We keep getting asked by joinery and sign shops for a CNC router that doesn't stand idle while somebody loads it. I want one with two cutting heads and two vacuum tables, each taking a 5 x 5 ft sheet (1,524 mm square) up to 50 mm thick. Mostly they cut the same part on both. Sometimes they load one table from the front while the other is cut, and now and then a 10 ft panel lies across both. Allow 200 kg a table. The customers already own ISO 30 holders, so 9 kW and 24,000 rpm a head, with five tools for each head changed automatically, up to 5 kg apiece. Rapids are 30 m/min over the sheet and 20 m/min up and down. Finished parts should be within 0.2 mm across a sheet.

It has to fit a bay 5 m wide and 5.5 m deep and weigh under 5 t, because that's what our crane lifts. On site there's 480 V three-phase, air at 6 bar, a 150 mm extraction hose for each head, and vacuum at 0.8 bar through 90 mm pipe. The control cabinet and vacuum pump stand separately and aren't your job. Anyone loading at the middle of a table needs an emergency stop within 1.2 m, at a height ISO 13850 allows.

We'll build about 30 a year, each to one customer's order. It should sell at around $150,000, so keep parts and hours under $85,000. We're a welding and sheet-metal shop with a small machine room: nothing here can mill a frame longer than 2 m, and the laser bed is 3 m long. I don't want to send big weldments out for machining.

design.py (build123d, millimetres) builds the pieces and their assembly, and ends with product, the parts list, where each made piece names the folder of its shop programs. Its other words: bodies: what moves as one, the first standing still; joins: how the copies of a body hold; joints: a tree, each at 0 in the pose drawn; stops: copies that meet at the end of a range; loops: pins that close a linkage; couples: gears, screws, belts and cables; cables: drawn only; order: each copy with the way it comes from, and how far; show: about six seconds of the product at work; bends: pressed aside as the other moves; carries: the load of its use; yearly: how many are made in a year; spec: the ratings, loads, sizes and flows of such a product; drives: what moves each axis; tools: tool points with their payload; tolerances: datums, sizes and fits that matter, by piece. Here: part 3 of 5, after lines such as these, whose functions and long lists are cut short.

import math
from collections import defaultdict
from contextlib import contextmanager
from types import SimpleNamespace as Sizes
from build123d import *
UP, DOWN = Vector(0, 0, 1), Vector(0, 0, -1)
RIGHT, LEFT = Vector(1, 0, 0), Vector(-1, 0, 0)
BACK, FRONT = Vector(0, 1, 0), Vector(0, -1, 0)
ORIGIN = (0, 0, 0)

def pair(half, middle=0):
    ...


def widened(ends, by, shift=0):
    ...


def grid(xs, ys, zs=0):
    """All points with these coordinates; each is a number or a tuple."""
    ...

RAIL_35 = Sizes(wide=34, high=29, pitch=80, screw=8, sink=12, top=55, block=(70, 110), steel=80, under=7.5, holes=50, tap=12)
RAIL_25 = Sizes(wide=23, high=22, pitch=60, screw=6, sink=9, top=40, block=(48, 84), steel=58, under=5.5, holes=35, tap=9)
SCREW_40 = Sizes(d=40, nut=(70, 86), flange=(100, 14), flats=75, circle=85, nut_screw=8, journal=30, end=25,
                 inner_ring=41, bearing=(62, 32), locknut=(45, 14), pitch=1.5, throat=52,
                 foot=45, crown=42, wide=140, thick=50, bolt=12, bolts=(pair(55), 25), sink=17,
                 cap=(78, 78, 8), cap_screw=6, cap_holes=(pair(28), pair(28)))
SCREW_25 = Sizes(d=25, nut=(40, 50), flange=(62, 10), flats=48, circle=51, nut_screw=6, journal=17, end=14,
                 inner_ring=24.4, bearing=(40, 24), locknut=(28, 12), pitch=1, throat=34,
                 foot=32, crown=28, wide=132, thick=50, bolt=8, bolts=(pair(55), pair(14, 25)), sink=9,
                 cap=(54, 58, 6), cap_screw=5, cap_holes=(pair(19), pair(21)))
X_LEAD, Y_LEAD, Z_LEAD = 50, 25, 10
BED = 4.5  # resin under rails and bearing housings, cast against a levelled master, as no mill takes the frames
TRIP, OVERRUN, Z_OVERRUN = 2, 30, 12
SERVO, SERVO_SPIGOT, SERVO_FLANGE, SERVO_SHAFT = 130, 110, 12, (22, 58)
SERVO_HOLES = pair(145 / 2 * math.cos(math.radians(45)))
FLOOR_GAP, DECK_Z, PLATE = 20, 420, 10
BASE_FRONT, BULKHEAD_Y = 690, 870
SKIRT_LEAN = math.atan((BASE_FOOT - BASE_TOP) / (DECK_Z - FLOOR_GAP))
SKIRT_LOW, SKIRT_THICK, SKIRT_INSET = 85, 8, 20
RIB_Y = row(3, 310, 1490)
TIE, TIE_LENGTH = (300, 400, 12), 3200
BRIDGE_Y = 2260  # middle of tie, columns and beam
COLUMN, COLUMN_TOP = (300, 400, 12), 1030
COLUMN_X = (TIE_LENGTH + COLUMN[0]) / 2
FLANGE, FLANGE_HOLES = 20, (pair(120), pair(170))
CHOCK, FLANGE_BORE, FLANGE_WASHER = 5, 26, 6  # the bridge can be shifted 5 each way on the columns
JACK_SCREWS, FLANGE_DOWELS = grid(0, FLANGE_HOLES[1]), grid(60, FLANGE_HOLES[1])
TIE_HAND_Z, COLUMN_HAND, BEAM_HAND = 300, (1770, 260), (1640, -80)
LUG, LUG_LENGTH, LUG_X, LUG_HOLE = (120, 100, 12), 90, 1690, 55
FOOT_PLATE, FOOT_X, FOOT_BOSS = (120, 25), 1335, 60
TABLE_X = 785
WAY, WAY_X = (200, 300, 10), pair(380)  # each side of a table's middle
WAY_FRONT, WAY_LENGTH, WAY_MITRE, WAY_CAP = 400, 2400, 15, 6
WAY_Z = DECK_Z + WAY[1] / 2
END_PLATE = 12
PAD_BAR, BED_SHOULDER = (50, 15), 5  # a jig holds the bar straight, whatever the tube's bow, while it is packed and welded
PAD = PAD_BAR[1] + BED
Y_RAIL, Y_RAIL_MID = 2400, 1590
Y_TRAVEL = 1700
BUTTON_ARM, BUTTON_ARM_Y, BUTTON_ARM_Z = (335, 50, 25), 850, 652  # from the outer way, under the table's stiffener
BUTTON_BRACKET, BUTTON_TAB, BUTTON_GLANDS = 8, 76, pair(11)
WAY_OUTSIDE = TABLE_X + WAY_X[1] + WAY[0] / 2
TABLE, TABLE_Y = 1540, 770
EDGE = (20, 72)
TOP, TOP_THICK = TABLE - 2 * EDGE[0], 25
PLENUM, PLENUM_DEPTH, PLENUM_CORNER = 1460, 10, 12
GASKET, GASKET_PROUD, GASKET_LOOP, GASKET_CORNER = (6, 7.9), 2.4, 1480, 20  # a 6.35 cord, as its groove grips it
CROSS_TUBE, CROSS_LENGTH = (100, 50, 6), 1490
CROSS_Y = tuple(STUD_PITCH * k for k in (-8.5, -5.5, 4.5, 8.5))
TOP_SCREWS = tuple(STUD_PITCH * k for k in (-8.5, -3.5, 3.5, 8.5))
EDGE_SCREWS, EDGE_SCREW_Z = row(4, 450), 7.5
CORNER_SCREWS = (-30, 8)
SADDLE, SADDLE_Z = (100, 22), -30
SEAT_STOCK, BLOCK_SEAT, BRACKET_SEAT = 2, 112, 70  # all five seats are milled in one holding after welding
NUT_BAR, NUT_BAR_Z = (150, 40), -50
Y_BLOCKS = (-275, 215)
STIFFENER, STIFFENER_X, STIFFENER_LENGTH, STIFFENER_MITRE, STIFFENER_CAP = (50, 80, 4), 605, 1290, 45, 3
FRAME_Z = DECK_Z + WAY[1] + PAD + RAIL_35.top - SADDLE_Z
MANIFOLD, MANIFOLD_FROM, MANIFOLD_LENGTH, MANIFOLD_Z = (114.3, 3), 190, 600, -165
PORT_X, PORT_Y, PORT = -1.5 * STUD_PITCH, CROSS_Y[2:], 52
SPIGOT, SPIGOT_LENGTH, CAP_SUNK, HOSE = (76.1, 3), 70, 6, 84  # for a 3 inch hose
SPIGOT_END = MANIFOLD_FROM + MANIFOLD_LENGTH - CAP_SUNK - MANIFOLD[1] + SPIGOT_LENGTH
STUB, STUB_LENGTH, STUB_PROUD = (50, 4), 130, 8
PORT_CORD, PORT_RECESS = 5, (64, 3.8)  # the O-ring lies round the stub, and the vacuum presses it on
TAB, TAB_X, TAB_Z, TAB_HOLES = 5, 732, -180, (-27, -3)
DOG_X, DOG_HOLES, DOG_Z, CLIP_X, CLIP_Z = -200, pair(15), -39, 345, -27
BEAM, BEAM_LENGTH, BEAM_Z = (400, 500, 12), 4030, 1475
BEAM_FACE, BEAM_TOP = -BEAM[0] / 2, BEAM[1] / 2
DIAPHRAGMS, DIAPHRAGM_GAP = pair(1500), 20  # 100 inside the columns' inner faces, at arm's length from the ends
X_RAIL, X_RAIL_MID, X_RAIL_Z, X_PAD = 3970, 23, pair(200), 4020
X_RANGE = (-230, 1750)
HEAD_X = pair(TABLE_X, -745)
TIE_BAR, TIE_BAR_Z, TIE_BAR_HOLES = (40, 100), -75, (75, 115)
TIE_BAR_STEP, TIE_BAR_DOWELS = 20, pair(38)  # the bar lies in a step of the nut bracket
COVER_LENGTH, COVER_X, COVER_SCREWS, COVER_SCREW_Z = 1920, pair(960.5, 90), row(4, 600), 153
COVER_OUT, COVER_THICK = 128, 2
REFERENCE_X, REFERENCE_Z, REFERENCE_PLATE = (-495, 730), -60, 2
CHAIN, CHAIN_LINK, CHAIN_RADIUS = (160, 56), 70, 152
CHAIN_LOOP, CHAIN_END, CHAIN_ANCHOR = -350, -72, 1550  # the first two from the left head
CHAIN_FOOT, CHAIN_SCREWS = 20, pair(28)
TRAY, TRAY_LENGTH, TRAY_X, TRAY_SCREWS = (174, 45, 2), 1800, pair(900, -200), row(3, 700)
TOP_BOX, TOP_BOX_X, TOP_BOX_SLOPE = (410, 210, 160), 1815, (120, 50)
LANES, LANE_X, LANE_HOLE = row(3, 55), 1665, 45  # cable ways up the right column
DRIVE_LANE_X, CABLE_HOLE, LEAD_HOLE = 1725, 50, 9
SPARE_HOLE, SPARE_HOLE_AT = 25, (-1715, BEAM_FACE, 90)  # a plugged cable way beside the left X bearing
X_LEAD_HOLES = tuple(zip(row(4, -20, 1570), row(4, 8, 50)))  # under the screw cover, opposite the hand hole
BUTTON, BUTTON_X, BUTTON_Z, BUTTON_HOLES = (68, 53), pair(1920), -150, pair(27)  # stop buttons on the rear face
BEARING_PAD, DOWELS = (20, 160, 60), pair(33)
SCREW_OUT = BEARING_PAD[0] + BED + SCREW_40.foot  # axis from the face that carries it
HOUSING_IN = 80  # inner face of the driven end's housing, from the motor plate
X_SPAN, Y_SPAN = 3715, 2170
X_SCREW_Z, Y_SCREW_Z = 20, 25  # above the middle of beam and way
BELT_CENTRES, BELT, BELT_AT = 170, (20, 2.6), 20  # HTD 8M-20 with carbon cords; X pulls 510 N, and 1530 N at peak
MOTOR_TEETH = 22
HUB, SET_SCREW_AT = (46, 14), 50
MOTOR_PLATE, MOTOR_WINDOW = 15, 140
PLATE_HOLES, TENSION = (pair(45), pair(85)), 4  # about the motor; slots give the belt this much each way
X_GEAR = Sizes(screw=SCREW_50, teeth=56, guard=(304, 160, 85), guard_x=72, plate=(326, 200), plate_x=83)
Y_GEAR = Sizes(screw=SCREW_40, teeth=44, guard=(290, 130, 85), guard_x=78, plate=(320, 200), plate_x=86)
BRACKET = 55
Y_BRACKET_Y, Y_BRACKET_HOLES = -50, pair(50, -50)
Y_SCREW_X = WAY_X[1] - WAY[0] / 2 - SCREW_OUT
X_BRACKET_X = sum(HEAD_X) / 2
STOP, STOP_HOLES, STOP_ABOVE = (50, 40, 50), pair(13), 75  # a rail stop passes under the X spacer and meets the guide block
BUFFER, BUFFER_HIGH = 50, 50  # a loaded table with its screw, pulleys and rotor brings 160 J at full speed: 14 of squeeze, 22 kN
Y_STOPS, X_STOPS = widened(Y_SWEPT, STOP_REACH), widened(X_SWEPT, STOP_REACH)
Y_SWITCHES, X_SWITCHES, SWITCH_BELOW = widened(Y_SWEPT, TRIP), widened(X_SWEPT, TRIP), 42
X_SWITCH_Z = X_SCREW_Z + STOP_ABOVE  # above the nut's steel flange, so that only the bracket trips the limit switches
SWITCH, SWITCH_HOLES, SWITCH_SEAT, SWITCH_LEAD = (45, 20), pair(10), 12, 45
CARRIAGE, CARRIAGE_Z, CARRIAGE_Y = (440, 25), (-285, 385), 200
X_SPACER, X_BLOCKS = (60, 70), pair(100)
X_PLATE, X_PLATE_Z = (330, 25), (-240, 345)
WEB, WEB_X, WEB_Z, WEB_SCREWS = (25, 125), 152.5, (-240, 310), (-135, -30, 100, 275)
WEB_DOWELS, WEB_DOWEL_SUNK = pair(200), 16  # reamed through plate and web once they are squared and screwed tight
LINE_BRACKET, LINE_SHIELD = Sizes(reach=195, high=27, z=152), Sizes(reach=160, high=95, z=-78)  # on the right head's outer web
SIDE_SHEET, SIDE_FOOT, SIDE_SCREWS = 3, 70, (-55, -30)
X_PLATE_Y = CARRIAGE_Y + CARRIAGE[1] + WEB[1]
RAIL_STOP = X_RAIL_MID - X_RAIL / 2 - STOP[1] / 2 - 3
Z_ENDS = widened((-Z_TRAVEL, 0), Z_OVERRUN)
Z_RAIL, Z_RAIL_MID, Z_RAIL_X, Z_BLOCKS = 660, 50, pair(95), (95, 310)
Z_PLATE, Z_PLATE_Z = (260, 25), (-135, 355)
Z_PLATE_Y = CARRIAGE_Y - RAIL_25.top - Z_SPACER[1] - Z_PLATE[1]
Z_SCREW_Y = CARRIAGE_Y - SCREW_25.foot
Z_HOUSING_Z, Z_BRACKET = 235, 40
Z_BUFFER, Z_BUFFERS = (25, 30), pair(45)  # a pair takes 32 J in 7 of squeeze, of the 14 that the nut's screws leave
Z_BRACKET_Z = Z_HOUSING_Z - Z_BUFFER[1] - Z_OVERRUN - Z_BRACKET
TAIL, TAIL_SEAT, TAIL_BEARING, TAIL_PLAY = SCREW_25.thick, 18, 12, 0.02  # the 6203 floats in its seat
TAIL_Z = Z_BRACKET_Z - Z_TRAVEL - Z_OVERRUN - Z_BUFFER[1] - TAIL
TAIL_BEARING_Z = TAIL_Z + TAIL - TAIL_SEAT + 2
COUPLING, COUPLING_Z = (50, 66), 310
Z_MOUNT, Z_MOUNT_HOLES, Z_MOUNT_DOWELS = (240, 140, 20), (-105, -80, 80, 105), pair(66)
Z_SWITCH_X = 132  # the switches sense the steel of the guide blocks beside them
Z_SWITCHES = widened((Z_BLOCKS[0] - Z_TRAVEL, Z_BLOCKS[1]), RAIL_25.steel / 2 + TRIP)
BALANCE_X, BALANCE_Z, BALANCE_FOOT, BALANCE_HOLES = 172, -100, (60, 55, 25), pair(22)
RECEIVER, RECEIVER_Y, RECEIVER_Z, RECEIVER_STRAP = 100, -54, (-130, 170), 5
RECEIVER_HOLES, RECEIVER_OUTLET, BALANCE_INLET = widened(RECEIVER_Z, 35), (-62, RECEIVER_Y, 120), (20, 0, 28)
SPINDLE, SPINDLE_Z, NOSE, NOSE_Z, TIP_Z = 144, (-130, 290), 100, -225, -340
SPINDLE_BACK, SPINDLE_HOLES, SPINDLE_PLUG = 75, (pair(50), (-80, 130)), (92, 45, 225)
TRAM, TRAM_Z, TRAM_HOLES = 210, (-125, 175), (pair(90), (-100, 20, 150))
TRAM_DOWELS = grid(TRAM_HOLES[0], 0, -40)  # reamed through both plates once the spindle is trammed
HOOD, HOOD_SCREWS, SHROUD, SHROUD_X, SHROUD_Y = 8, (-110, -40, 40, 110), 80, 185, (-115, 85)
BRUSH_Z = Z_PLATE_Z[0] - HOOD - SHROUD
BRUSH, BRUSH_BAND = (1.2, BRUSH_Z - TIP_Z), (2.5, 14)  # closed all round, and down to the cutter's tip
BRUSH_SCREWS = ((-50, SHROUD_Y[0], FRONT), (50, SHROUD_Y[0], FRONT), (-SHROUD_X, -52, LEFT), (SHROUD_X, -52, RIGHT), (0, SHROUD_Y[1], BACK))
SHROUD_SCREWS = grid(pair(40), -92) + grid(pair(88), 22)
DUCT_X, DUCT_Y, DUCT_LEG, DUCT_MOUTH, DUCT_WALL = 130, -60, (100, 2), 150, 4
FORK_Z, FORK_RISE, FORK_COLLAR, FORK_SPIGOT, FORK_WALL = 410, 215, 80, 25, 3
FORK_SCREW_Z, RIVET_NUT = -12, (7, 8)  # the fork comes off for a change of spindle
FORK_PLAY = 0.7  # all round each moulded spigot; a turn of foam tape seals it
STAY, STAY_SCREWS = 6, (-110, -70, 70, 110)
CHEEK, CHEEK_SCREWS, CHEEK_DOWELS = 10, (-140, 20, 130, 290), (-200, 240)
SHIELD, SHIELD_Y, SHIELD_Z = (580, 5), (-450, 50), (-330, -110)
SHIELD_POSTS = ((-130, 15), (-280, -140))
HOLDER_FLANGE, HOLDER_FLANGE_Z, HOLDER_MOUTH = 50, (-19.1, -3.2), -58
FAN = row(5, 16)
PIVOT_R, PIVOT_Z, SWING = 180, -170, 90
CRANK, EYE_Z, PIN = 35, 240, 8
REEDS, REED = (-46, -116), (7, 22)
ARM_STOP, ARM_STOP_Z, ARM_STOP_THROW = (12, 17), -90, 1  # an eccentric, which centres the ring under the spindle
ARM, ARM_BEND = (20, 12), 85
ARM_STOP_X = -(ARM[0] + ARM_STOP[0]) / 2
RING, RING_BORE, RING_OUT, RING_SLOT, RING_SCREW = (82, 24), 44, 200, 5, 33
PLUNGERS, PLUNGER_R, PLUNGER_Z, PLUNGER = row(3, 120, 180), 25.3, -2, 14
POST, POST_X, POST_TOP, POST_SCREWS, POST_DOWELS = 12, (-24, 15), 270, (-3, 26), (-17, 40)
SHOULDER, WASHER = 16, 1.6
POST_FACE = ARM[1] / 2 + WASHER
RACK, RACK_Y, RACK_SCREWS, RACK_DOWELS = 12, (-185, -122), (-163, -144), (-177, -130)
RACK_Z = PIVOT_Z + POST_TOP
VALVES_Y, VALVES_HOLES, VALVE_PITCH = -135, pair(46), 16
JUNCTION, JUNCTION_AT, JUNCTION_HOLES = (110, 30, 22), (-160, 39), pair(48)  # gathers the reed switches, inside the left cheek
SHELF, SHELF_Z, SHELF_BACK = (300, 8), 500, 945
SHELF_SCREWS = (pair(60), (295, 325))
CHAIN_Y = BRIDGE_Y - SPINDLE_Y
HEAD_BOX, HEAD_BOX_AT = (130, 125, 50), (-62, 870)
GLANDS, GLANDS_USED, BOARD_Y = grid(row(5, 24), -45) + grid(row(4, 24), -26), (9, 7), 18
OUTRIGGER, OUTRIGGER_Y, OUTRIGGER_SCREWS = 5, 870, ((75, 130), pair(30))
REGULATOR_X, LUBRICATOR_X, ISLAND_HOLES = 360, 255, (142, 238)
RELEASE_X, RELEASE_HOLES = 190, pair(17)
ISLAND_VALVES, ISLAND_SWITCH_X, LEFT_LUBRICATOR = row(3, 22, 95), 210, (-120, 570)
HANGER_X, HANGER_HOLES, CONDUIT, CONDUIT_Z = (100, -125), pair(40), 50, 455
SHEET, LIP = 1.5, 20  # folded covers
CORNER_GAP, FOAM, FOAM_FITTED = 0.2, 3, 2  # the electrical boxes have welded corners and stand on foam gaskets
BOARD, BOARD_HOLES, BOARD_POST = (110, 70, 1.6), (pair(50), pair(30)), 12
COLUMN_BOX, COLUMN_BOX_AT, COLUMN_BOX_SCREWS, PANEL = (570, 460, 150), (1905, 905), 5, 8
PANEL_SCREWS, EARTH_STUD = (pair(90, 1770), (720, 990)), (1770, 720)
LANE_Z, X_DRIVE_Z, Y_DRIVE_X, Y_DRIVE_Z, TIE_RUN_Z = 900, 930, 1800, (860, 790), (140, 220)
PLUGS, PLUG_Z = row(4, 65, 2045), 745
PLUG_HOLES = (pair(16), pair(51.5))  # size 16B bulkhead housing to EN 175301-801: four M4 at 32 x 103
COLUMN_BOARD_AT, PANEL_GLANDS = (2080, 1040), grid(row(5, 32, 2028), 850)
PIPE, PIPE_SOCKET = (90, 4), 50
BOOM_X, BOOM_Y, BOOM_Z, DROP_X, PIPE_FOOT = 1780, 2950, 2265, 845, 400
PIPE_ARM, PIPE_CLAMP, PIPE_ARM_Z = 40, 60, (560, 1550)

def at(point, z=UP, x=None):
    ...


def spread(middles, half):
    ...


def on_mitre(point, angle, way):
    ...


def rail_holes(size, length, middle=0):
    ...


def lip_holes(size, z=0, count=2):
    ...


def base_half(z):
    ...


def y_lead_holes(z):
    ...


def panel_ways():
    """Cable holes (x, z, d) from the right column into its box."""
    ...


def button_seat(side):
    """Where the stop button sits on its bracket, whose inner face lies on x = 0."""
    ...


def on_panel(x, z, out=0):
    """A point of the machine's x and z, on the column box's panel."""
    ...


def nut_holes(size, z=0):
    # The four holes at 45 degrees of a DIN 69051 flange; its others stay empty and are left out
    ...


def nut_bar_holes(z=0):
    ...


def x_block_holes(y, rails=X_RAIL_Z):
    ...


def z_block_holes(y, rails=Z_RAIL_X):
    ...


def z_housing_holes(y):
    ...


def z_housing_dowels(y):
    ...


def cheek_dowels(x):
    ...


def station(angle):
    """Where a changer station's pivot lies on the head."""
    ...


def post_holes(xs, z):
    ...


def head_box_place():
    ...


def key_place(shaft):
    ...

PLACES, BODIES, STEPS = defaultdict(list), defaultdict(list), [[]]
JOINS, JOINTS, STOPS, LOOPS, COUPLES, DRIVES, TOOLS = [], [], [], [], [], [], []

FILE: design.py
class Fitter:
    """Fits copies to one body. Places and ways are given in the fitter's own frame."""

    def __init__(self, body, frame=Location()):
        self.body, self.frame = body, frame

    def on(self, body):
        return Fitter(body, self.frame)

    def within(self, place):
        return Fitter(self.body, self.frame * place)

    def point(self, point):
        return (self.frame * Pos(point)).position

    def way(self, way):
        return self.point(way) - self.frame.position

    def place(self, piece, *places):
        """Adds copies of a piece, and gives their names."""
        names = []
        for place in places or [Location()]:
            PLACES[piece].append(self.frame * place)
            names.append(f"{piece}-{len(PLACES[piece])}")
        BODIES[self.body] += names
        return names

    def step(self, names, way, travel):
        """way: where the copies come from, or a list of moves from their place outward."""
        how = {"path": [self.way(move) for move in way]} if isinstance(way, list) else {"from": self.way(way), "travel": travel}
        STEPS[-1].append({"put": list(names), **how})

    def put(self, piece, *places, way=UP, travel=200, **joins):
        """Puts copies on from one side; weld=, press= and the like name what each is joined to."""
        names = self.place(piece, *places)
        self.step(names, way, travel)
        JOINS.extend([name, other, kind] for kind, others in joins.items() for other in others for name in names)
        return names

    def screw(self, piece, points, way, travel=110, **joins):
        return self.put(piece, *[at(p, way) for p in points], way=way, travel=travel, **joins)

    def dowel(self, points, way, into, piece="Dowel", sunk=12):
        """Presses dowels into the face of a copy at these points."""
        self.screw(piece, [Vector(p) - way * sunk for p in points], way, 40, press=into)

    def pour(self, piece, place, onto):
        """Resin that is cast where it lies, and bonds to one copy."""
        names = self.place(piece, place)
        STEPS[-1].append({"put": names, "in_place": "poured"})
        JOINS.append([*names, onto, "glue"])

    @contextmanager
    def aside(self, name, way=UP, travel=300):
        """What is put on inside is built on the bench, and then put on as one."""
        STEPS.append([])
        yield
        steps = STEPS.pop()
        STEPS[-1].append({"group": name, "steps": steps})
        self.step(["@" + name], way, travel)

    def joint(self, body, kind, point, axis, limits=None):
        """Hangs a body on this one, by a joint of the same name, and gives its fitter."""
        JOINTS.append({"name": body, "type": kind, "on": self.body, "moves": body, "at": self.point(point), "axis": self.way(axis)})
        if limits:
            JOINTS[-1]["range"] = list(limits)
        return self.on(body)


def thrust(newton_metres, lead):
    """Of a ball screw that is 90% efficient."""
    return round(0.9 * 2000 * math.pi * newton_metres / lead, -1)


def y_drive_place(table_x):
    return at((table_x + Y_SCREW_X, WAY_FRONT + WAY_LENGTH + END_PLATE, WAY_Z + Y_SCREW_Z), BACK, RIGHT)


def housing_places(span):
    return [Pos(0, 0, -HOUSING_IN), at((0, 0, -HOUSING_IN - span), DOWN, RIGHT)]


def weld_bearing_pads(drive, span, onto):
    drive.put("Bearing pad", *[p * Pos(SCREW_40.foot + BED, 0, SCREW_40.thick / 2) for p in housing_places(span)], way=LEFT, weld=onto)


def y_stop_places(table_x):
    side, z = table_x + WAY_X[1] - WAY[0] / 2, WAY_Z + Y_SCREW_Z + STOP_ABOVE
    return [at((side, y, z), LEFT, facing.cross(LEFT)) for y, facing in zip(Y_STOPS, (BACK, FRONT))]


def x_stop_places():
    return [at((x, BEAM_FACE, X_SCREW_Z + STOP_ABOVE), FRONT, facing.cross(FRONT)) for x, facing in zip(X_STOPS, (RIGHT, LEFT))]


def button_bracket_place(side):
    return Pos(side * (WAY_OUTSIDE + BUTTON_ARM[0]))


def weld_base():
    tie = FRAME.put("Cross tie", Pos(0, BRIDGE_Y, FLOOR_GAP + TIE[1] / 2))
    skirts = []
    for side in (LEFT, RIGHT):
        out = side * math.cos(SKIRT_LEAN) + UP * math.sin(SKIRT_LEAN)
        foot = (side.X * (base_half(SKIRT_LOW) - SKIRT_INSET), (BULKHEAD_Y + PLATE + BRIDGE_Y - TIE[0] / 2) / 2, SKIRT_LOW)
        skirts += FRAME.put("Side skirt", at(foot, out, UP.cross(side)), way=side, weld=tie)
    ribs = []
    for y in reversed(RIB_Y):
        ribs += FRAME.put("Base rib", at((0, y, SKIRT_LOW), FRONT, RIGHT), way=DOWN, travel=450, weld=skirts)
    bulkhead = FRAME.put("Bulkhead", at((0, BULKHEAD_Y + PLATE, FLOOR_GAP), FRONT, RIGHT), way=FRONT, weld=skirts)
    deck = FRAME.put("Deck", Pos(0, BASE_FRONT + PLATE, DECK_Z - PLATE), weld=ribs + bulkhead)
    corners = grid(pair(FOOT_X), (BASE_FRONT + PLATE + BULKHEAD_Y) / 2, FLOOR_GAP)
    plates = FRAME.put("Foot plate", *[Pos(p) for p in corners], way=DOWN, weld=bulkhead)
    FRAME.put("Front skirt", at((0, BASE_FRONT + PLATE, FLOOR_GAP), FRONT, RIGHT), way=FRONT, weld=deck + plates)
    feet = [Vector(p) + UP * FOOT_PLATE[1] for p in corners]

    for side, piece in ((LEFT, "Left column"), (RIGHT, "Right column")):
        upright = FRAME.put(piece, Pos(side.X * COLUMN_X, BRIDGE_Y, FLOOR_GAP), way=side, weld=tie)
        FRAME.put("Column cap", Pos(side.X * COLUMN_X, BRIDGE_Y, COLUMN_TOP), weld=upright)
        for way, turn in ((FRONT, 0), (BACK, 180)):
            lug = Pos(side.X * LUG_X, BRIDGE_Y + way.Y * COLUMN[1] / 2, FLOOR_GAP + LUG[1] / 2) * Rot(0, 0, turn)
            boss = lug * Pos(0, -LUG_HOLE, LUG[2] - LUG[1] / 2)
            FRAME.put("Foot boss", boss, way=way, weld=FRAME.put("Foot lug", lug, way=way, weld=upright))
            feet.append(boss.position + UP * FOOT_PLATE[1])
        FRAME.put("Pipe arm", Pos(side.X * BOOM_X, BRIDGE_Y + COLUMN[1] / 2, PIPE_ARM_Z[0]), way=BACK, weld=upright)

    for x in pair(TABLE_X):
        for dx, piece, end in zip(WAY_X, ("Way", "Drive way"), ("Way end", "Way motor end")):
            bed = FRAME.within(Pos(x + dx, WAY_FRONT, WAY_Z))
            way = bed.put(piece, travel=700, weld=deck + tie)
            bed.put("Way cap", on_mitre(ORIGIN, WAY_MITRE, FRONT), way=FRONT, weld=way)
            bed.put(end, at((0, WAY_LENGTH, 0), BACK, RIGHT), way=BACK, weld=way)
            bed.put("Y rail pad", at((0, Y_RAIL_MID - WAY_FRONT, WAY[1] / 2), UP, BACK), weld=way)
        weld_bearing_pads(FRAME.within(y_drive_place(x)), Y_SPAN, way)
        FRAME.put("Buffer block", *y_stop_places(x), way=LEFT, weld=way)
    for side, piece, way in ((LEFT, "Left button bracket", "Way-1"), (RIGHT, "Right button bracket", "Drive way-2")):
        arm = FRAME.put("Button arm", at((side.X * WAY_OUTSIDE, BUTTON_ARM_Y, BUTTON_ARM_Z), UP, side), way=side, weld=[way])
        FRAME.put(piece, button_bracket_place(side), way=side, weld=arm)

    FRAME.put("Levelling foot", *[Pos(p.X, p.Y, 0) for p in feet], way=DOWN, travel=100)
    for p in feet:
        out = Vector(math.copysign(200, p.X), 0) if p.Y < BULKHEAD_Y else Vector(0, math.copysign(150, p.Y - BRIDGE_Y))
        FRAME.put("Nut M24", Pos(p), way=[UP * (88 - p.Z), out])


def erect_bridge():
    caps = [FRAME.within(Pos(x, BRIDGE_Y, COLUMN_TOP + FLANGE)) for x in pair(COLUMN_X)]
    for k, cap in enumerate(caps, 1):
        cap.dowel(FLANGE_DOWELS, UP, [f"Column cap-{k}"], "Dowel 10x40", FLANGE)
    with BRIDGE.aside("bridge"):
        beam = BRIDGE.put("Beam")
        for x, end in zip(DIAPHRAGMS, (LEFT, RIGHT)):
            corners = [at(RIGHT * x + a * (BEAM_FACE + BEAM[2]) + b * (BEAM[2] - BEAM_TOP), a.cross(b), a) for a in (FRONT, BACK) for b in (DOWN, UP)]
            BRIDGE.put("Diaphragm", *corners, way=end, travel=600, weld=beam)
        BRIDGE.put("Beam end", at((-BEAM_LENGTH / 2, 0, 0), LEFT, BACK), way=LEFT, weld=beam)
        BRIDGE.put("Beam motor end", at((BEAM_LENGTH / 2, 0, 0), RIGHT, BACK), way=RIGHT, weld=beam)
        BRIDGE.put("X rail pad", *[at((0, BEAM_FACE, z), FRONT, RIGHT) for z in X_RAIL_Z], way=FRONT, weld=beam)
        weld_bearing_pads(X_DRIVE, X_SPAN, beam)
        BRIDGE.put("Buffer block", *x_stop_places(), way=FRONT, weld=beam)
        BRIDGE.put("Pipe arm", *[Pos(x, -BEAM_FACE, PIPE_ARM_Z[1] - BEAM_Z) for x in pair(BOOM_X)], way=BACK, weld=beam)
        foot = COLUMN_TOP + FLANGE + CHOCK - BEAM_Z
        for x in pair(COLUMN_X):
            above = beam
            for piece, z in (("Riser head", -BEAM_TOP - FLANGE), ("Riser", foot + FLANGE), ("Riser foot", foot)):
                above = BRIDGE.put(piece, Pos(x, 0, z), way=DOWN, weld=above)
        for cap in caps:
            cap.within(Pos(0, 0, 40)).screw("Bolt M16x40", JACK_SCREWS, UP, 40)
    for k, cap in enumerate(caps, 1):
        cap.pour("Bridge chock", Location(), f"Riser foot-{k}")
        for y, out in zip(FLANGE_HOLES[1], (FRONT, BACK)):
            for piece, z in (("Bridge washer", 0), ("Bolt M16x50", FLANGE_WASHER)):
                cap.put(piece, *[Pos(x, y, CHOCK + FLANGE + z) for x in FLANGE_HOLES[0]], way=[UP * 60, out * 150])


def line_cable_ways():
    """A hand hole lies at each turn of the cables inside the frames, and the grommets go in through it."""
    roof = DECK_Z - TIE[2]
    for x in pair(TABLE_X, WAY_X[1]):
        FRAME.put("Drive grommet", at((x, BRIDGE_Y, roof), DOWN), way=[DOWN * (roof - TIE_HAND_Z), BACK * 250], press=["Cross tie-1"])
        FRAME.screw("Hand hole plug", [(x, BRIDGE_Y + TIE[0] / 2, TIE_HAND_Z)], BACK, press=["Cross tie-1"])
    FRAME.within(Pos(0, BRIDGE_Y, 0)).screw("Lead grommet", y_lead_holes(DECK_Z), UP, 40, press=["Cross tie-1"])
    hand = Vector(COLUMN_HAND[0], BRIDGE_Y, COLUMN_HAND[1])
    for z in TIE_RUN_Z:
        mouth = Vector(TIE_LENGTH / 2 + COLUMN[2], BRIDGE_Y, z)
        FRAME.put("Drive grommet", at(mouth, RIGHT), way=[RIGHT * 30, hand - mouth + LEFT * 30, BACK * 300], press=["Right column-1"])
    FRAME.screw("Hand hole plug", [hand + BACK * (COLUMN[1] / 2)], BACK, press=["Right column-1"])
    hand, floor = Vector(BEAM_HAND[0], 0, BEAM_HAND[1]), BEAM[2] - BEAM_TOP
    for piece, points in (("Lane grommet", grid(LANE_X, LANES, floor)), ("Drive grommet", grid(DRIVE_LANE_X, 0, floor))):
        for mouth in points:
            BRIDGE.put(piece, Pos(mouth), way=[UP * 30, hand - mouth + DOWN * 30, BACK * 300], press=["Beam-1"])
    BRIDGE.screw("Hand hole plug", [hand - BACK * BEAM_FACE], BACK, press=["Beam-1"])
    BRIDGE.screw("Lead grommet", [(x, BEAM_FACE, z) for x, z in X_LEAD_HOLES], FRONT, 40, press=["Beam-1"])
    BRIDGE.screw("Beam plug", [SPARE_HOLE_AT], FRONT, 40, press=["Beam-1"])


def fit_rail(fitter, piece, size, length, body, blocks, way):
    """Screws a rail down along the fitter's x axis, and slides its blocks on from one end."""
    fitter.put(piece, travel=60)
    screw = "Screw M8x35" if size is RAIL_35 else "Screw M6x25"
    fitter.screw(screw, grid(rail_holes(size, length), 0, size.high - size.sink), UP)
    block_name = "Guide block 35" if size is RAIL_35 else "Guide block 25"
    return fitter.on(body).put(block_name, *[Pos(x, 0, 0) for x in blocks], way=way, travel=length + 100)


def fit_bearing(fitter, turning, name, z, housing, shaft, way=UP):
    """Presses a bearing onto its shaft, and into its housing unless it floats."""
    outer, inner = fitter.place(f"{name} outer", Pos(0, 0, z)), fitter.on(turning).place(f"{name} inner", Pos(0, 0, z))
    fitter.step(outer + inner, way, 200)
    if housing:
        JOINS.append([*outer, *housing, "press"])
    JOINS.append([*inner, *shaft, "press"])


def fit_buffers(fitter, places):
    return [fitter.within(place).screw("Buffer", [(0, STOP[1] / 2, BUFFER_HIGH)], BACK) for place in places]


def fit_switch(fitter, place, packing=0):
    switch = fitter.within(place * Pos(0, 0, packing))
    switch.put("Proximity switch", travel=40)
    switch.screw("Screw M4x20", grid(SWITCH_HOLES, 0, SWITCH_SEAT), UP, 40)


def fit_screw_drive(drive, axis, span, lead, moves, bracket, flange, torque, way):
    """The ball screw of X or Y with its bearings, servo and belt. flange: where the nut's flange lies."""
    screw = drive.joint(f"{moves} screw", "hinge", ORIGIN, UP)
    rotor = drive.joint(f"{moves} motor", "hinge", (BELT_CENTRES, 0, 0), UP)
    carried = Fitter(moves, flange)
    size = SCREW_40
    gear, nut_screw, plate, pulley, timing_belt, belt_guard = {
        "X": (X_GEAR, "Screw M10x35", "X motor plate", "X screw pulley", "X timing belt", "X belt guard"),
        "Y": (Y_GEAR, "Screw M8x30", "Motor plate", "Screw pulley", "Timing belt", "Belt guard")}[axis]
    with drive.aside(screw.body, way):
        shaft = screw.place(f"{axis} ball screw")
        nut = carried.place(f"{axis} ball nut")
        drive.step(shaft + nut, UP, 100)
        held = carried.put(bracket, Pos(0, 0, -BRACKET), way=DOWN, travel=span + 300)
        carried.screw(nut_screw, nut_holes(gear.screw, gear.screw.flange[1]), UP, 40)
        for place in housing_places(span):
            end = drive.within(place)
            housing_ = end.put("Bearing housing")
            end.put("Shaft seal", Pos(0, 0, 4), press=housing_)
            fit_bearing(end, screw.body, "Bearing 7206", size.thick - size.bearing[1], housing_, shaft)
            end.on(screw.body).put("Locknut M30", Pos(0, 0, size.thick))
            end.put("Bearing cap", Pos(0, 0, size.thick))
            end.screw("Screw M6x20", grid(*size.cap_holes, size.thick + size.cap[2]), UP)
    for place in housing_places(span):
        drive.within(place).screw("Screw M12x90", grid(size.sink - size.crown, *size.bolts), LEFT)

    motor = drive.within(Pos(BELT_CENTRES, 0, 0))
    with motor.aside(rotor.body):
        motor.put(plate)
        case, armature = motor.place(f"{axis} servo"), motor.on(rotor.body).place(f"{axis} servo rotor")
        motor.step(case + armature, DOWN, 100)
        motor.screw("Screw M8x25", grid(SERVO_HOLES, SERVO_HOLES, -SERVO_FLANGE), DOWN, 250)
    motor.screw("Screw M8x16", grid(*PLATE_HOLES, MOTOR_PLATE - 9), UP)
    armature_side = motor.on(rotor.body)
    screw.put("Screw key", key_place(size.end), way=BACK, travel=30)
    armature_side.put("Motor key", key_place(SERVO_SHAFT[0]), way=BACK, travel=30)
    with drive.aside(f"{moves} belt", travel=80):
        big = screw.put(pulley, Pos(0, 0, BELT_AT - 1))
        belt = drive.place(timing_belt, Pos(0, 0, BELT_AT))
        small = armature_side.put("Motor pulley", Pos(0, 0, BELT_AT - 1))
        STEPS[-1].append({"put": belt, "in_place": "wound"})  # an endless belt, laid round the loose pulleys
    for fitter, d in ((screw, size.end), (armature_side, SERVO_SHAFT[0])):
        fitter.screw("Set screw", [(0, -d / 2 - 10, SET_SCREW_AT)], FRONT, 30)
    guard = drive.within(Pos(gear.guard_x, 0, MOTOR_PLATE))
    guard.put(belt_guard)
    guard.screw("Button screw M5x10", lip_holes(gear.guard, SHEET), UP)

    COUPLES.append({"follows": screw.body, "drive": moves, "ratio": -360 / lead, "between": shaft + nut, "unit": True})
    COUPLES.append({"follows": rotor.body, "drive": screw.body, "between": small + big, "belt": belt[0]})
    rated = thrust(torque * gear.teeth / MOTOR_TEETH, lead)
    DRIVES.append({"joint": moves, "by": case + armature, "rated": rated, "peak": 3 * rated, "speed": 500})
    return held


def bed_housings(drive, span, pads):
    for place, number in zip(housing_places(span), pads):
        foot, pad = drive.within(place * Pos(SCREW_40.foot, 0, SCREW_40.thick / 2)), f"Bearing pad-{number}"
        foot.pour("Housing bed", Location(), pad)
        foot.dowel(grid(BED, DOWELS), LEFT, [pad], sunk=10)


def weld_table_frame(table):
    low = -CROSS_TUBE[1]
    stiffeners = []
    tubes = table.put("Cross tube", Pos(0, CROSS_Y[1], low / 2))
    saddles = table.put("Saddle", *[Pos(x, 0, SADDLE_Z - SEAT_STOCK) for x in WAY_X], weld=tubes)
    saddles += table.put("Nut bar", Pos(0, 0, NUT_BAR_Z - SEAT_STOCK), weld=tubes)
    ported = table.put("Port tube", Pos(0, PORT_Y[0], low / 2), weld=saddles)
    for x in pair(STIFFENER_X):
        under = table.within(Pos(x, 0, low - STIFFENER[1] / 2))
        stiffener = under.put("Stiffener", way=DOWN, weld=tubes + ported)
        for way in (FRONT, BACK):
            under.put("Stiffener cap", on_mitre(way * (STIFFENER_LENGTH / 2), STIFFENER_MITRE, way), way=way, weld=stiffener)
        stiffeners += stiffener
    table.put("Cross tube", Pos(0, CROSS_Y[0], low / 2), weld=stiffeners)
    ported += table.put("Port tube", Pos(0, PORT_Y[1], low / 2), weld=stiffeners)
    stubs = []
    for y, through in zip(PORT_Y, ported):
        stubs += table.put("Port stub", at((PORT_X, y, STUB_PROUD), DOWN), way=DOWN, weld=[through])
    manifold = table.put("Manifold", Pos(PORT_X, MANIFOLD_FROM, MANIFOLD_Z), way=DOWN, weld=stubs)
    table.put("Manifold cap", at((PORT_X, MANIFOLD_FROM + CAP_SUNK, MANIFOLD_Z), BACK), way=FRONT, weld=manifold)
    rear = at((PORT_X, SPIGOT_END - SPIGOT_LENGTH, MANIFOLD_Z), BACK)
    table.put("Hose spigot", rear, way=BACK, weld=table.put("Manifold end", rear, way=BACK, weld=manifold))


def fit_cuff(fitter, end, way, spigot):
    """The cuff of a vacuum hose, pushed over a spigot that ends here and clipped."""
    cuff = fitter.within(at(Vector(end) - way * PIPE_SOCKET, way, DOWN))
    cuff.put("Hose clip", Pos(0, 0, 15), travel=80, clamp=cuff.put("Hose cuff", travel=80, press=spigot))


def fit_table_top(table, x):
    top = table.put("Grid top")
    table.put("Table gasket", Pos(0, 0, TOP_THICK + GASKET_PROUD - GASKET[1]), press=top)
    for turn, piece in ((90, "Side rail"), (270, "Side rail"), (0, "Front rail"), (180, "Rear rail")):
        edge = table.within(Rot(0, 0, turn) * Pos(0, -TOP / 2, 0))
        edge.put(piece, way=FRONT, travel=50)
        edge.screw("Screw M6x25", grid(EDGE_SCREWS, 7 - EDGE[0], EDGE_SCREW_Z), FRONT)
        if piece != "Side rail":
            for way in (LEFT, RIGHT):
                corner = edge.within(at((way.X * (TOP + EDGE[0]) / 2, -EDGE[0] / 2, 0), UP, way))
                corner.put("Table corner", way=RIGHT, travel=50)
                corner.screw("Screw M5x25", grid(EDGE[0] / 2 - 6, 0, CORNER_SCREWS), RIGHT)
    front = table.within(at((0, -TABLE / 2, 0), FRONT, RIGHT))
    clip = (math.copysign(CLIP_X, x), CLIP_Z)
    front.put("Edge dog", Pos(DOG_X, DOG_Z))
    front.put("Edge clip", Pos(*clip))
    front.screw("Button screw M5x16", grid(pair(DOG_HOLES[1], DOG_X), DOG_Z, 6) + grid(*clip, 6), UP)


def fit_table(number, x):
    name, ends = f"table {number}", widened((0, Y_TRAVEL), OVERRUN)
    table = FRAME.within(Pos(x, TABLE_Y, FRAME_Z)).joint(name, "slide", ORIGIN, BACK, ends)
    pads = (2 * number - 1, 2 * number)
    for dx, pad in zip(WAY_X, pads):
        rail = FRAME.within(at((x + dx, Y_RAIL_MID, DECK_Z + WAY[1] + PAD), UP, BACK))
        rail.pour("Y rail bed", Location(), f"Y rail pad-{pad}")
        fit_rail(rail, "Y rail", RAIL_35, Y_RAIL, name, [TABLE_Y + y - Y_RAIL_MID for y in Y_BLOCKS], LEFT)
    side, z = x + WAY_X[1] - WAY[0] / 2, WAY_Z + Y_SCREW_Z
    for y in Y_SWITCHES:
        fit_switch(FRAME, at((side, y, z - SWITCH_BELOW), LEFT, BACK))
    buffers = fit_buffers(FRAME, y_stop_places(x))
    drive = FRAME.within(y_drive_place(x))
    bed_housings(drive, Y_SPAN, pads)
    flange = at((x + Y_SCREW_X, TABLE_Y + Y_BRACKET_Y - BRACKET / 2, z), FRONT, RIGHT)
    bracket = fit_screw_drive(drive, "Y", Y_SPAN, Y_LEAD, name, "Y nut bracket", flange, 6.4, LEFT)
    STOPS.extend({"joint": name, "at": end, "between": bracket + buffer} for end, buffer in zip(ends, buffers))

    with table.aside(f"{name} frame"):
        weld_table_frame(table)
        inward = RIGHT if x < 0 else LEFT
        face = PORT_Y[0] - CROSS_TUBE[0] / 2
        table.put("Table tab", at((inward.X * TAB_X, face - TAB / 2, TAB_Z), inward.cross(UP), inward), way=FRONT, travel=50)
        table.screw("Button screw M6x12", [(inward.X * (TAB_X + dx), face - TAB, -CROSS_TUBE[1] / 2) for dx in TAB_HOLES], FRONT)
    half = RAIL_35.holes / 2
    table.screw("Screw M8x30", grid(spread(WAY_X, half), spread(Y_BLOCKS, half), SADDLE_Z - SEAT_STOCK + SADDLE[1]), UP)
    table.screw("Screw M10x60", nut_bar_holes(NUT_BAR_Z - SEAT_STOCK + NUT_BAR[1]), UP)
    fit_cuff(table, (PORT_X, SPIGOT_END, MANIFOLD_Z), BACK, [f"Hose spigot-{number}"])
    table.put("Port seal", *[Pos(PORT_X, y, PORT_RECESS[1] / 2) for y in PORT_Y])
    with table.aside(f"{name} top"):
        fit_table_top(table, x)
    sunk = TOP_THICK - PLENUM_DEPTH - 7
    table.screw("Bonded seal", grid(TOP_SCREWS, CROSS_Y, sunk), UP)
    table.screw("Screw M6x16", grid(TOP_SCREWS, CROSS_Y, sunk + 1), UP)


def fit_cross_axis():
    ends = widened(X_RANGE, OVERRUN)
    carriage = BRIDGE.joint("carriage", "slide", (X_BRACKET_X, BEAM_FACE - PAD, 0), RIGHT, ends)
    blocks = [x - X_RAIL_MID for x in spread(HEAD_X, X_BLOCKS[1])]
    for pad, z in enumerate(X_RAIL_Z, 1):
        rail = BRIDGE.within(at((X_RAIL_MID, BEAM_FACE - PAD, z), FRONT, RIGHT))
        rail.pour("X rail bed", Location(), f"X rail pad-{pad}")
        fit_rail(rail, "X rail", RAIL_35, X_RAIL, carriage.body, blocks, LEFT)
        stop = BRIDGE.within(at((RAIL_STOP, BEAM_FACE - PAD_BAR[1], z), FRONT, UP))
        stop.put("Stop block", travel=80)  # keeps the heads on while the nut is unbolted
        stop.screw("Screw M8x60", grid(STOP_HOLES, 0, STOP[2]), UP)
    buffers = fit_buffers(BRIDGE, x_stop_places())
    for x in X_SWITCHES:
        fit_switch(BRIDGE, at((x, BEAM_FACE, X_SWITCH_Z), FRONT, RIGHT))
    for x, inward in zip(REFERENCE_X, (RIGHT, LEFT)):
        BRIDGE.put("Switch bracket", at((x, BEAM_FACE - REFERENCE_PLATE / 2, REFERENCE_Z), inward.cross(UP), inward), way=FRONT)
        fit_switch(BRIDGE, at((x, BEAM_FACE, REFERENCE_Z), FRONT, UP), REFERENCE_PLATE)
    bed_housings(X_DRIVE, X_SPAN, (5, 6))
    axis_y = BEAM_FACE - SCREW_OUT
    flange = BRIDGE.frame * at((X_BRACKET_X + BRACKET / 2, axis_y, X_SCREW_Z), RIGHT, BACK)
    bracket = fit_screw_drive(X_DRIVE, "X", X_SPAN, X_LEAD, carriage.body, "X nut bracket", flange, 14.3, LEFT)
    STOPS.extend({"joint": carriage.body, "at": end, "between": bracket + buffer} for end, buffer in zip(ends, buffers))
    bar = carriage.within(Pos(X_BRACKET_X, axis_y - SCREW_40.foot + TIE_BAR_STEP - TIE_BAR[0], TIE_BAR_Z))
    bar.dowel(grid(0, TIE_BAR[0], TIE_BAR_DOWELS), FRONT, bracket, "Dowel 10x40", 22)
    bar.put("Tie bar", way=FRONT)
    bar.screw("Screw M10x60", grid(pair(15), 0, pair(25)), FRONT)
    for x in COVER_X:
        cover = BRIDGE.within(Pos(x, BEAM_FACE, 0))
        cover.put("Screw cover", way=FRONT)
        cover.screw("Button screw M5x10", grid(COVER_SCREWS, -COVER_THICK, COVER_SCREW_Z), FRONT)


def fit_z_drive(head, slide, carriage):
    size = SCREW_25
    axis = head.within(at((0, Z_SCREW_Y, 0), UP, BACK))
    screw = axis.joint(f"{slide.body} screw", "hinge", ORIGIN, UP)
    carried = axis.on(slide.body).within(at((0, 0, Z_BRACKET_Z), DOWN, RIGHT))
    top, tail = axis.within(Pos(0, 0, Z_HOUSING_Z)), axis.within(Pos(0, 0, TAIL_Z))
    head.dowel(z_housing_dowels(CARRIAGE_Y), FRONT, carriage)
    head.dowel(grid(Z_MOUNT_DOWELS, CARRIAGE_Y + CARRIAGE[1] / 2, CARRIAGE_Z[1]), UP, carriage)
    with axis.aside(screw.body, LEFT):
        shaft, nut = screw.place("Z ball screw"), carried.place("Z ball nut")
        axis.step(shaft + nut, UP, 100)
        bracket = carried.put("Z nut bracket", Pos(0, 0, -Z_BRACKET), way=DOWN)
        carried.screw("Screw M6x20", nut_holes(size, size.flange[1]), UP, 40)
        with top.aside(f"{slide.body} top bearing"):
            upper = top.put("Z housing")
            above = top.screw("Z buffer", grid(0, Z_BUFFERS), DOWN)
        fit_bearing(top, screw.body, "Bearing 7203", size.thick - size.bearing[1], upper, shaft)
        top.on(screw.body).put("Locknut M17", Pos(0, 0, size.thick))
        top.put("Z bearing cap", Pos(0, 0, size.thick))
        top.screw("Screw M5x16", grid(*size.cap_holes, size.thick + size.cap[2]), UP)
        lower = tail.place("Z tail housing")
        fit_bearing(axis, screw.body, "Bearing 6203", TAIL_BEARING_Z, None, shaft, DOWN)
        tail.step(lower, DOWN, 100)
        below = tail.screw("Z buffer", grid(0, Z_BUFFERS, TAIL), UP)
    STOPS.extend({"joint": slide.body, "at": end, "between": bracket + buffers[:1]} for end, buffers in zip(Z_ENDS, (below, above)))
    head.screw("Screw M8x70", z_housing_holes(Z_SCREW_Y + size.sink - size.crown), FRONT)

    mount = head.within(Pos(0, Z_SCREW_Y, CARRIAGE_Z[1]))
    coupling = screw.put("Coupling", Pos(0, 0, COUPLING_Z), clamp=shaft)
    mount.put("Z motor mount")
    mount.screw("Screw M8x35", grid(Z_MOUNT_HOLES, size.foot + CARRIAGE[1] / 2, Z_MOUNT[2]), UP)
    motor = mount.within(at((0, 0, Z_MOUNT[2]), DOWN, RIGHT))
    case, armature = motor.place("Z servo"), motor.on(screw.body).place("Z servo rotor")
    motor.step(case + armature, DOWN, 100)
    motor.screw("Screw M8x25", grid(SERVO_HOLES, SERVO_HOLES, -SERVO_FLANGE), DOWN, 250)
    JOINS.append([*coupling, *armature, "clamp"])
    COUPLES.append({"follows": screw.body, "drive": slide.body, "ratio": -360 / Z_LEAD, "between": shaft + nut, "unit": True})
    rated = thrust(7.2, Z_LEAD)
    DRIVES.append({"joint": slide.body, "by": case + armature, "rated": rated, "peak": 3 * rated, "speed": 333, "brake": True})


def fit_spindle(slide, name, plate):
    rotor = slide.joint(name, "hinge", (0, 0, NOSE_Z), DOWN)
    slide.within(Pos(0, Z_PLATE_Y, 0)).dowel(TRAM_DOWELS, FRONT, plate)
    with slide.aside(name, FRONT):
        case, shaft = slide.place("Spindle"), rotor.place("Spindle shaft")
        slide.step(case + shaft, UP, 100)
        slide.put("Spindle plate", Pos(0, SPINDLE_BACK, 0), way=BACK)
        slide.screw("Screw M8x40", grid(SPINDLE_HOLES[0], Z_PLATE_Y - 9, SPINDLE_HOLES[1]), BACK)
    slide.screw("Screw M10x55", grid(TRAM_HOLES[0], SPINDLE_BACK, TRAM_HOLES[1]), FRONT)
    DRIVES.append({"joint": name, "by": case + shaft, "rated": 7.2, "peak": 8.6, "speed": 24000 * 6})
    return rotor, shaft


def fit_duct(slide):
    low = Z_PLATE_Z[0]
    middle = Z_PLATE_Y + Z_PLATE[1] / 2
    with slide.aside(f"{slide.body} hood", [DOWN * 110, FRONT * 500]):
        hood = slide.put("Hood plate", Pos(0, 0, low - HOOD))
        legs = slide.put("Duct leg", *[at((side.X * DUCT_X, DUCT_Y, low), UP, side.cross(UP)) for side in (LEFT, RIGHT)], weld=hood)
        shroud = slide.put("Dust shroud", Pos(0, 0, low - HOOD), way=DOWN)
        slide.screw("Button screw M5x12", [(x, y, low - HOOD - DUCT_WALL) for x, y, _ in SHROUD_SCREWS], DOWN)
        lugs = [(Vector(x, y, BRUSH_Z + BRUSH_BAND[1] / 2), out) for x, y, out in BRUSH_SCREWS]
        for point, out in lugs:
            slide.screw("Shroud insert", [point], out, press=shroud)
        slide.put("Brush", Pos(0, 0, BRUSH_Z), way=DOWN)
        for point, out in lugs:
            slide.screw("Button screw M5x10", [point + out * BRUSH_BAND[0]], out)
    slide.screw("Screw M6x20", grid(HOOD_SCREWS, middle, low - HOOD), DOWN)
    slide.screw("Nut M10", grid(pair(BALANCE_X), Z_SCREW_Y, low - HOOD), DOWN)
    seats = [(Vector(side.X * (DUCT_X + DUCT_LEG[0] / 2), DUCT_Y, FORK_Z + FORK_SCREW_Z), side) for side in (LEFT, RIGHT)]
    with slide.aside(f"{slide.body} fork"):
        fork = slide.put("Duct fork", Pos(0, DUCT_Y, FORK_Z))
        for point, out in seats:
            slide.screw("Rivet nut", [point - out * (DUCT_LEG[1] + FORK_PLAY)], out, crimp=fork)
    for point, out in seats:
        slide.screw("Button screw M5x10", [point], out)

def fit_station(post, name):
    """One arm of the tool changer with its ring, its stop and its air cylinder."""
    crank, eye = (CRANK, 0, CRANK), (CRANK, 0, EYE_Z)
    arm = post.joint(f"{name} arm", "hinge", ORIGIN, BACK, (0, SWING))
    pivot = JOINTS[-1]
    barrel = post.joint(f"{name} cylinder", "hinge", eye, BACK)
    rod = barrel.joint(f"{name} rod", "slide", crank, DOWN, (0, 2 * CRANK))
    ring = arm.within(at((RING_OUT, 0, -PIVOT_R), RIGHT, UP))
    with post.aside(name, DOWN, 600):
        limb = arm.put("Changer arm")
        arm.put("Arm bush", at((0, ARM[1] / 2, 0), FRONT), way=FRONT, press=limb)
        ring.put("Gripper ring", way=DOWN, travel=60)
        ring.screw("Screw M6x35", [(RING_SCREW, 0, RING[1] / 2 - RING_SLOT + ARM[0])], UP)
        for angle in PLUNGERS:
            ring.within(Rot(0, 0, angle)).screw("Ball plunger", [(PLUNGER_R, 0, PLUNGER_Z)], RIGHT, 30)
        cylinder = barrel.place("Changer barrel", Pos(eye)) + rod.place("Changer rod", Pos(crank))
        post.step(cylinder + barrel.place("Reed switch", *[Pos(CRANK, 0, EYE_Z + z) for z in REEDS]), UP, 60)
        rod.screw("Clevis pin", [(CRANK, -13, CRANK)], FRONT)
        rod.put("E clip", at((CRANK, 13.22, CRANK), BACK, DOWN), way=UP, travel=15)
        for way in (FRONT, BACK):
            post.screw("Pivot washer", [way * (ARM[1] / 2)], way)
        post.screw("Wave washer", [FRONT * POST_FACE], FRONT)
        upright = post.put("Changer post", Pos(0, POST_FACE, 0), way=BACK)
        post.screw("Shoulder screw", [(x, POST_FACE - SHOULDER, z) for x, _, z in (ORIGIN, eye)], FRONT)
        stop = post.put("Arm stop", at((ARM_STOP_X, POST_FACE, ARM_STOP_Z), FRONT, UP), way=FRONT)
        post.screw("Bolt M6x30", [(ARM_STOP_X, POST_FACE - ARM_STOP[1], ARM_STOP_Z)], FRONT)
        post.dowel(grid(POST_DOWELS, POST_FACE + POST / 2, POST_TOP), UP, upright, "Pull dowel", 10)
    pivot["holds_by"] = cylinder
    STOPS.append({"joint": arm.body, "at": SWING, "between": limb + stop})
    LOOPS.append({"between": [rod.body, arm.body], "at": post.point(crank), "axis": post.way(BACK)})
    DRIVES.append({"joint": arm.body, "by": cylinder, "rated": 14, "peak": 16.5, "speed": 250})  # 6 bar pull 415 N and push 480 N


def fit_changer(head, name, carriage):
    top = RACK_Z + RACK
    with head.aside(f"{name} changer", FRONT):
        rack = head.put("Changer rack", Pos(0, 0, RACK_Z))
        for number, angle in enumerate(FAN, 1):
            fit_station(head.within(station(angle)), f"{name} tool {number}")
        head.screw("Screw M6x25", post_holes(POST_SCREWS, top), UP)
        head.put("Changer valves", Pos(0, VALVES_Y, top))
        head.screw("Screw M4x30", grid(VALVES_HOLES, VALVES_Y, top + 20), UP)
    outside = CARRIAGE[0] / 2 + CHEEK
    for way in (LEFT, RIGHT):
        head.screw("Screw M6x25", grid(way.X * outside, RACK_SCREWS, RACK_Z + RACK / 2), way)
        dowels = cheek_dowels(way.X * CARRIAGE[0] / 2)
        for points, into in ((dowels[:2], carriage), (dowels[2:], rack)):
            head.dowel(points, way, into, "Pull dowel", 10)
        head.screw("Guard post", grid(way.X * outside, *SHIELD_POSTS), way)
    head.put("Chip guard", way=FRONT, travel=600)
    for way in (LEFT, RIGHT):
        head.screw("Guard washer", grid(way.X * SHIELD[0] / 2, *SHIELD_POSTS), way)
        head.screw("Button screw M6x16", grid(way.X * (SHIELD[0] / 2 + WASHER), *SHIELD_POSTS), way)


def fit_board(fitter, plate, thick):
    """A board on clinched posts, above the face of a plate at z = 0."""
    high = BOARD_POST - thick
    fitter.put("Board post", *[Pos(p) for p in grid(*BOARD_HOLES, -thick)], way=DOWN, travel=30, press=plate)
    fitter.put("Distribution board", Pos(0, 0, high))
    fitter.screw("Screw M3x6", grid(*BOARD_HOLES, high + BOARD[2]), UP)


def fit_lubricator(fitter, thick):
    fitter.step(fitter.place("Lubricator") + fitter.place("Lubricator dome", Pos(0, 0, 100)), UP, 100)
    fitter.screw("Nut M10", [(0, 0, -thick)], DOWN)


def fit_shelf(head, name, number):
    with head.aside(f"{name} shelf", BACK):
        shelf = head.put("Service shelf")
        box = head.within(head_box_place())
        fit_board(box.within(Pos(0, BOARD_Y, 0)), shelf, SHELF[1])
        for k, (x, y, _) in enumerate(GLANDS):
            box.screw("Cable gland" if k < GLANDS_USED[number] else "Gland plug", [(x, y, -SHELF[1])], DOWN)
        box.put("Head gasket")
        box.put("Head box", Pos(0, 0, FOAM_FITTED))
        box.screw("Button screw M5x10", lip_holes(HEAD_BOX, FOAM_FITTED + SHEET), UP)
        hanger = head.within(Pos(HANGER_X[number], CHAIN_Y + LANES[2], SHELF_Z - SHELF[1]))
        hanger.put("Conduit hanger", way=DOWN)
        hanger.screw("Button screw M6x12", grid(0, HANGER_HOLES, -5), DOWN)
        head.put(("Valve outrigger", "Regulator outrigger")[number], Pos(0, OUTRIGGER_Y, SHELF_Z))
        kit = head.within(Pos(0, OUTRIGGER_Y, SHELF_Z + OUTRIGGER))
        kit.screw("Button screw M6x12", grid(*OUTRIGGER_SCREWS), UP)
        if number == 0:
            kit.put("Valve island")
            kit.screw("Screw M5x40", grid(ISLAND_HOLES, 0, 35), UP, 200)
            fit_lubricator(head.within(Pos(*LEFT_LUBRICATOR, SHELF_Z)), SHELF[1])
        else:
            under = kit.within(Pos(REGULATOR_X, 0, -OUTRIGGER))
            under.step(under.place("Filter regulator") + under.place("Filter bowl", Pos(0, 0, -30)), DOWN, 100)
            kit.put("Panel nut", Pos(REGULATOR_X, 0, 0))
            kit.put("Release valve", Pos(RELEASE_X, 0, 0))
            kit.screw("Screw M4x30", grid(pair(RELEASE_HOLES[1], RELEASE_X), 0, 25), UP)
            fit_lubricator(kit.within(Pos(LUBRICATOR_X, 0, 0)), OUTRIGGER)
    head.screw("Screw M8x25", grid(SHELF_SCREWS[0], X_PLATE_Y + X_PLATE[1] + SHELF[1], SHELF_SCREWS[1]), BACK, 60)


def junction_place():
    return at((-CARRIAGE[0] / 2, *JUNCTION_AT), RIGHT, UP)


def dowel_webs(fitter, webs, y, way):
    """The dowels are driven through a plate that is already screwed to the webs."""
    for x, web in zip(pair(WEB_X), webs):
        fitter.dowel(grid(x, y, WEB_DOWELS), way, [web], "Pull dowel 8x40", WEB_DOWEL_SUNK)


def fit_x_plate(face, number):
    """The X plate with its webs and the counterbalance's receiver; gives the webs."""
    face.put("X plate")
    webs = face.put("Carriage web", *[Pos(x, -WEB[1] / 2, 0) for x in pair(WEB_X)], way=FRONT)
    face.screw("Screw M8x30", grid(pair(WEB_X), X_PLATE[1] - 9, WEB_SCREWS), BACK)
    dowel_webs(face, webs, 0, BACK)
    face.put("Air receiver", way=FRONT)
    face.screw("Screw M6x20", grid(0, -RECEIVER_STRAP, RECEIVER_HOLES), FRONT)
    face.put("Balance regulator", Pos(0, RECEIVER_Y, RECEIVER_Z[1]))
    if number:
        for piece, size in (("Line bracket", LINE_BRACKET), ("Line shield", LINE_SHIELD)):
            angle = face.within(Pos(WEB_X + WEB[0] / 2, 0, size.z))
            angle.put(piece, way=RIGHT)
            angle.screw("Button screw M6x12", grid(SIDE_SHEET, SIDE_SCREWS), RIGHT)
    return webs


def fit_head(name, number):
    head = HEADS[number]
    slide = head.joint(f"{name} slide", "slide", (0, CARRIAGE_Y, 0), UP, Z_ENDS)
    head.put("X spacer", *[Pos(0, X_PLATE_Y + X_PLATE[1], z) for z in X_RAIL_Z], way=FRONT)
    with head.aside(f"{name} X plate", FRONT):
        webs = fit_x_plate(head.within(Pos(0, X_PLATE_Y, 0)), number)
    head.screw("Screw M8x80", x_block_holes(X_PLATE_Y + 15), FRONT)
    head.screw("Screw M10x40", grid(tuple((1, -1)[number] * x for x in TIE_BAR_HOLES), X_PLATE_Y, pair(25, TIE_BAR_Z)), FRONT)
    carriage = head.put("Carriage", Pos(0, CARRIAGE_Y, 0), way=FRONT)
    head.screw("Screw M8x30", grid(pair(WEB_X), CARRIAGE_Y + 9, WEB_SCREWS), FRONT)
    dowel_webs(head, webs, CARRIAGE_Y + CARRIAGE[1], FRONT)
    fit_shelf(head, name, number)
    for x in Z_RAIL_X:
        rail = head.within(at((x, CARRIAGE_Y, Z_RAIL_MID), FRONT, UP))
        fit_rail(rail, "Z rail", RAIL_25, Z_RAIL, slide.body, [z - Z_RAIL_MID for z in Z_BLOCKS], RIGHT)
    for z in Z_SWITCHES:
        fit_switch(head, at((Z_SWITCH_X, CARRIAGE_Y, z), FRONT, UP))
    fit_z_drive(head, slide, carriage)
    for x in pair(BALANCE_X):
        foot = head.within(Pos(x, Z_SCREW_Y, BALANCE_Z))
        foot.put("Balance foot", way=FRONT)
        foot.screw("Screw M6x70", grid(BALANCE_HOLES, SCREW_25.foot - BALANCE_FOOT[1], BALANCE_FOOT[2] / 2), FRONT)
        head.step(foot.place("Balance barrel", Pos(0, 0, BALANCE_FOOT[2])) + slide.place("Balance rod", Pos(x, Z_SCREW_Y, Z_PLATE_Z[0])), UP, 600)
    slide.put("Z spacer", *[Pos(x, Z_PLATE_Y + Z_PLATE[1], 0) for x in Z_RAIL_X], way=FRONT)
    with slide.aside(f"{name} Z plate", FRONT):
        plate = slide.put("Z plate", Pos(0, Z_PLATE_Y, 0))
        slide.put("Duct stay", Pos(0, 0, Z_PLATE_Z[1]))
        slide.screw("Button screw M6x20", grid(STAY_SCREWS, Z_PLATE_Y + Z_PLATE[1] / 2, Z_PLATE_Z[1] + STAY), UP)
    slide.screw("Screw M6x50", z_block_holes(Z_PLATE_Y + 7), FRONT)
    slide.screw("Screw M8x30", grid(pair(50), Z_PLATE_Y + 9, pair(10, Z_BRACKET_Z + Z_BRACKET / 2)), FRONT)
    rotor, shaft = fit_spindle(slide, f"{name} spindle", plate)
    fit_duct(slide)
    with rotor.aside(f"{name} tool", [DOWN * 190, FRONT * 300]):
        rotor.put("Tool holder", Pos(0, 0, NOSE_Z), clamp=shaft)
        collet = rotor.put("Collet", Pos(0, 0, NOSE_Z + HOLDER_MOUTH), way=DOWN)
        rotor.put("Collet nut", Pos(0, 0, NOSE_Z + HOLDER_MOUTH), way=DOWN)
        bit = rotor.put("Router bit", Pos(0, 0, TIP_Z), way=DOWN, clamp=collet)
    TOOLS.append({"on": bit[0], "at": head.point((0, 0, TIP_Z)), "payload_kg": 5})
    for way in (LEFT, RIGHT):
        head.put("Cheek", Pos(way.X * (CARRIAGE[0] + CHEEK) / 2 - CHEEK / 2, 0, 0), way=way)
        head.screw("Screw M8x25", grid(way.X * (CARRIAGE[0] / 2 + CHEEK), CARRIAGE_Y + CARRIAGE[1] / 2, CHEEK_SCREWS), way)
    junction = head.within(junction_place())
    junction.put("Junction box", travel=60)
    junction.screw("Screw M4x30", grid(JUNCTION_HOLES, 0, JUNCTION[2]), UP)
    fit_changer(head, name, carriage)


def fit_chain():
    top = BRIDGE.within(Pos(0, 0, BEAM_TOP))
    for x in TRAY_X:
        top.put("Chain tray", Pos(x, 0, 0), way=BACK, travel=400)
        top.screw("Button screw M6x12", grid(tuple(x + dx for dx in TRAY_SCREWS), 0, TRAY[2]), UP, 60)
    loop = HEADS[0].within(Pos(CHAIN_LOOP, CHAIN_Y, BEAM_TOP + TRAY[2] + CHAIN_RADIUS))
    STEPS[-1].append({"put": loop.on("frame").place("Chain run") + loop.place("Chain loop"), "in_place": "threaded"})  # laid in
    top.screw("Button screw M6x16", grid(CHAIN_ANCHOR - CHAIN_FOOT, CHAIN_SCREWS, TRAY[2] + 5), UP)
    HEADS[0].screw("Button screw M6x12", grid(CHAIN_END - CHAIN_FOOT, pair(CHAIN_SCREWS[1], CHAIN_Y), SHELF_Z + 5), UP)
    top.screw("Lane grommet", grid(LANE_X, LANES), UP, press=["Beam-1"])
    box = top.within(Pos(TOP_BOX_X, 0, 0))
    box.put("Top box")
    box.screw("Button screw M5x10", lip_holes(TOP_BOX, SHEET), UP)


def fit_column_box():
    panel = FRAME.within(at((COLUMN_BOX_AT[0], PANEL_Y, COLUMN_BOX_AT[1]), BACK, LEFT))
    with panel.aside("plug panel"):
        plate = panel.put("Plug panel")
        fit_board(panel.within(Pos(on_panel(*COLUMN_BOARD_AT, PANEL))), plate, PANEL)
        panel.put("Heavy socket", *[at(on_panel(x, PLUG_Z), DOWN, RIGHT) for x in PLUGS], way=DOWN)
        panel.screw("Screw M4x10", [on_panel(x + dx, PLUG_Z + dz, -5) for x in PLUGS for dx, dz, _ in grid(*PLUG_HOLES)], DOWN)
        panel.screw("Cable gland", [on_panel(x, z) for x, z, _ in PANEL_GLANDS], DOWN)
    panel.screw("Screw M8x16", [on_panel(x, z, PANEL) for x, z, _ in grid(*PANEL_SCREWS)], UP)
    panel.screw("Earth stud", [on_panel(*EARTH_STUD, PANEL)], UP)
    for piece, size in (("Lane grommet", LANE_HOLE), ("Drive grommet", CABLE_HOLE)):  # packed with duct seal round the cables
        panel.screw(piece, [on_panel(x, z, PANEL) for x, z, d in panel_ways() if d == size], UP, press=plate)
    panel.put("Column gasket", Pos(0, 0, PANEL))
    panel.put("Column box", Pos(0, 0, PANEL + FOAM_FITTED))
    panel.screw("Button screw M5x10", lip_holes(COLUMN_BOX, PANEL + FOAM_FITTED + SHEET, COLUMN_BOX_SCREWS), UP)


def fit_stop_buttons():
    rear = [BRIDGE.within(at((x, -BEAM_FACE, BUTTON_Z), BACK, RIGHT)) for x in BUTTON_X]
    front = [FRAME.within(button_bracket_place(side) * button_seat(side)) for side in (LEFT, RIGHT)]
    for button, entries in zip(front, (("Cable gland", "Cable gland"), ("Gland plug", "Cable gland"))):  # behind the box's rear entries
        for piece, point in zip(entries, grid(0, BUTTON_GLANDS, -BUTTON_BRACKET)):
            button.screw(piece, [point], DOWN, 40)
    for button in rear + front:
        button.put("Stop button")
        button.screw("Screw M4x20", grid(BUTTON_HOLES, 0, SWITCH_SEAT), UP)


def vacuum_valve_place(side):
    return at((side.X * BOOM_X, BOOM_Y, PIPE_FOOT), UP, LEFT)
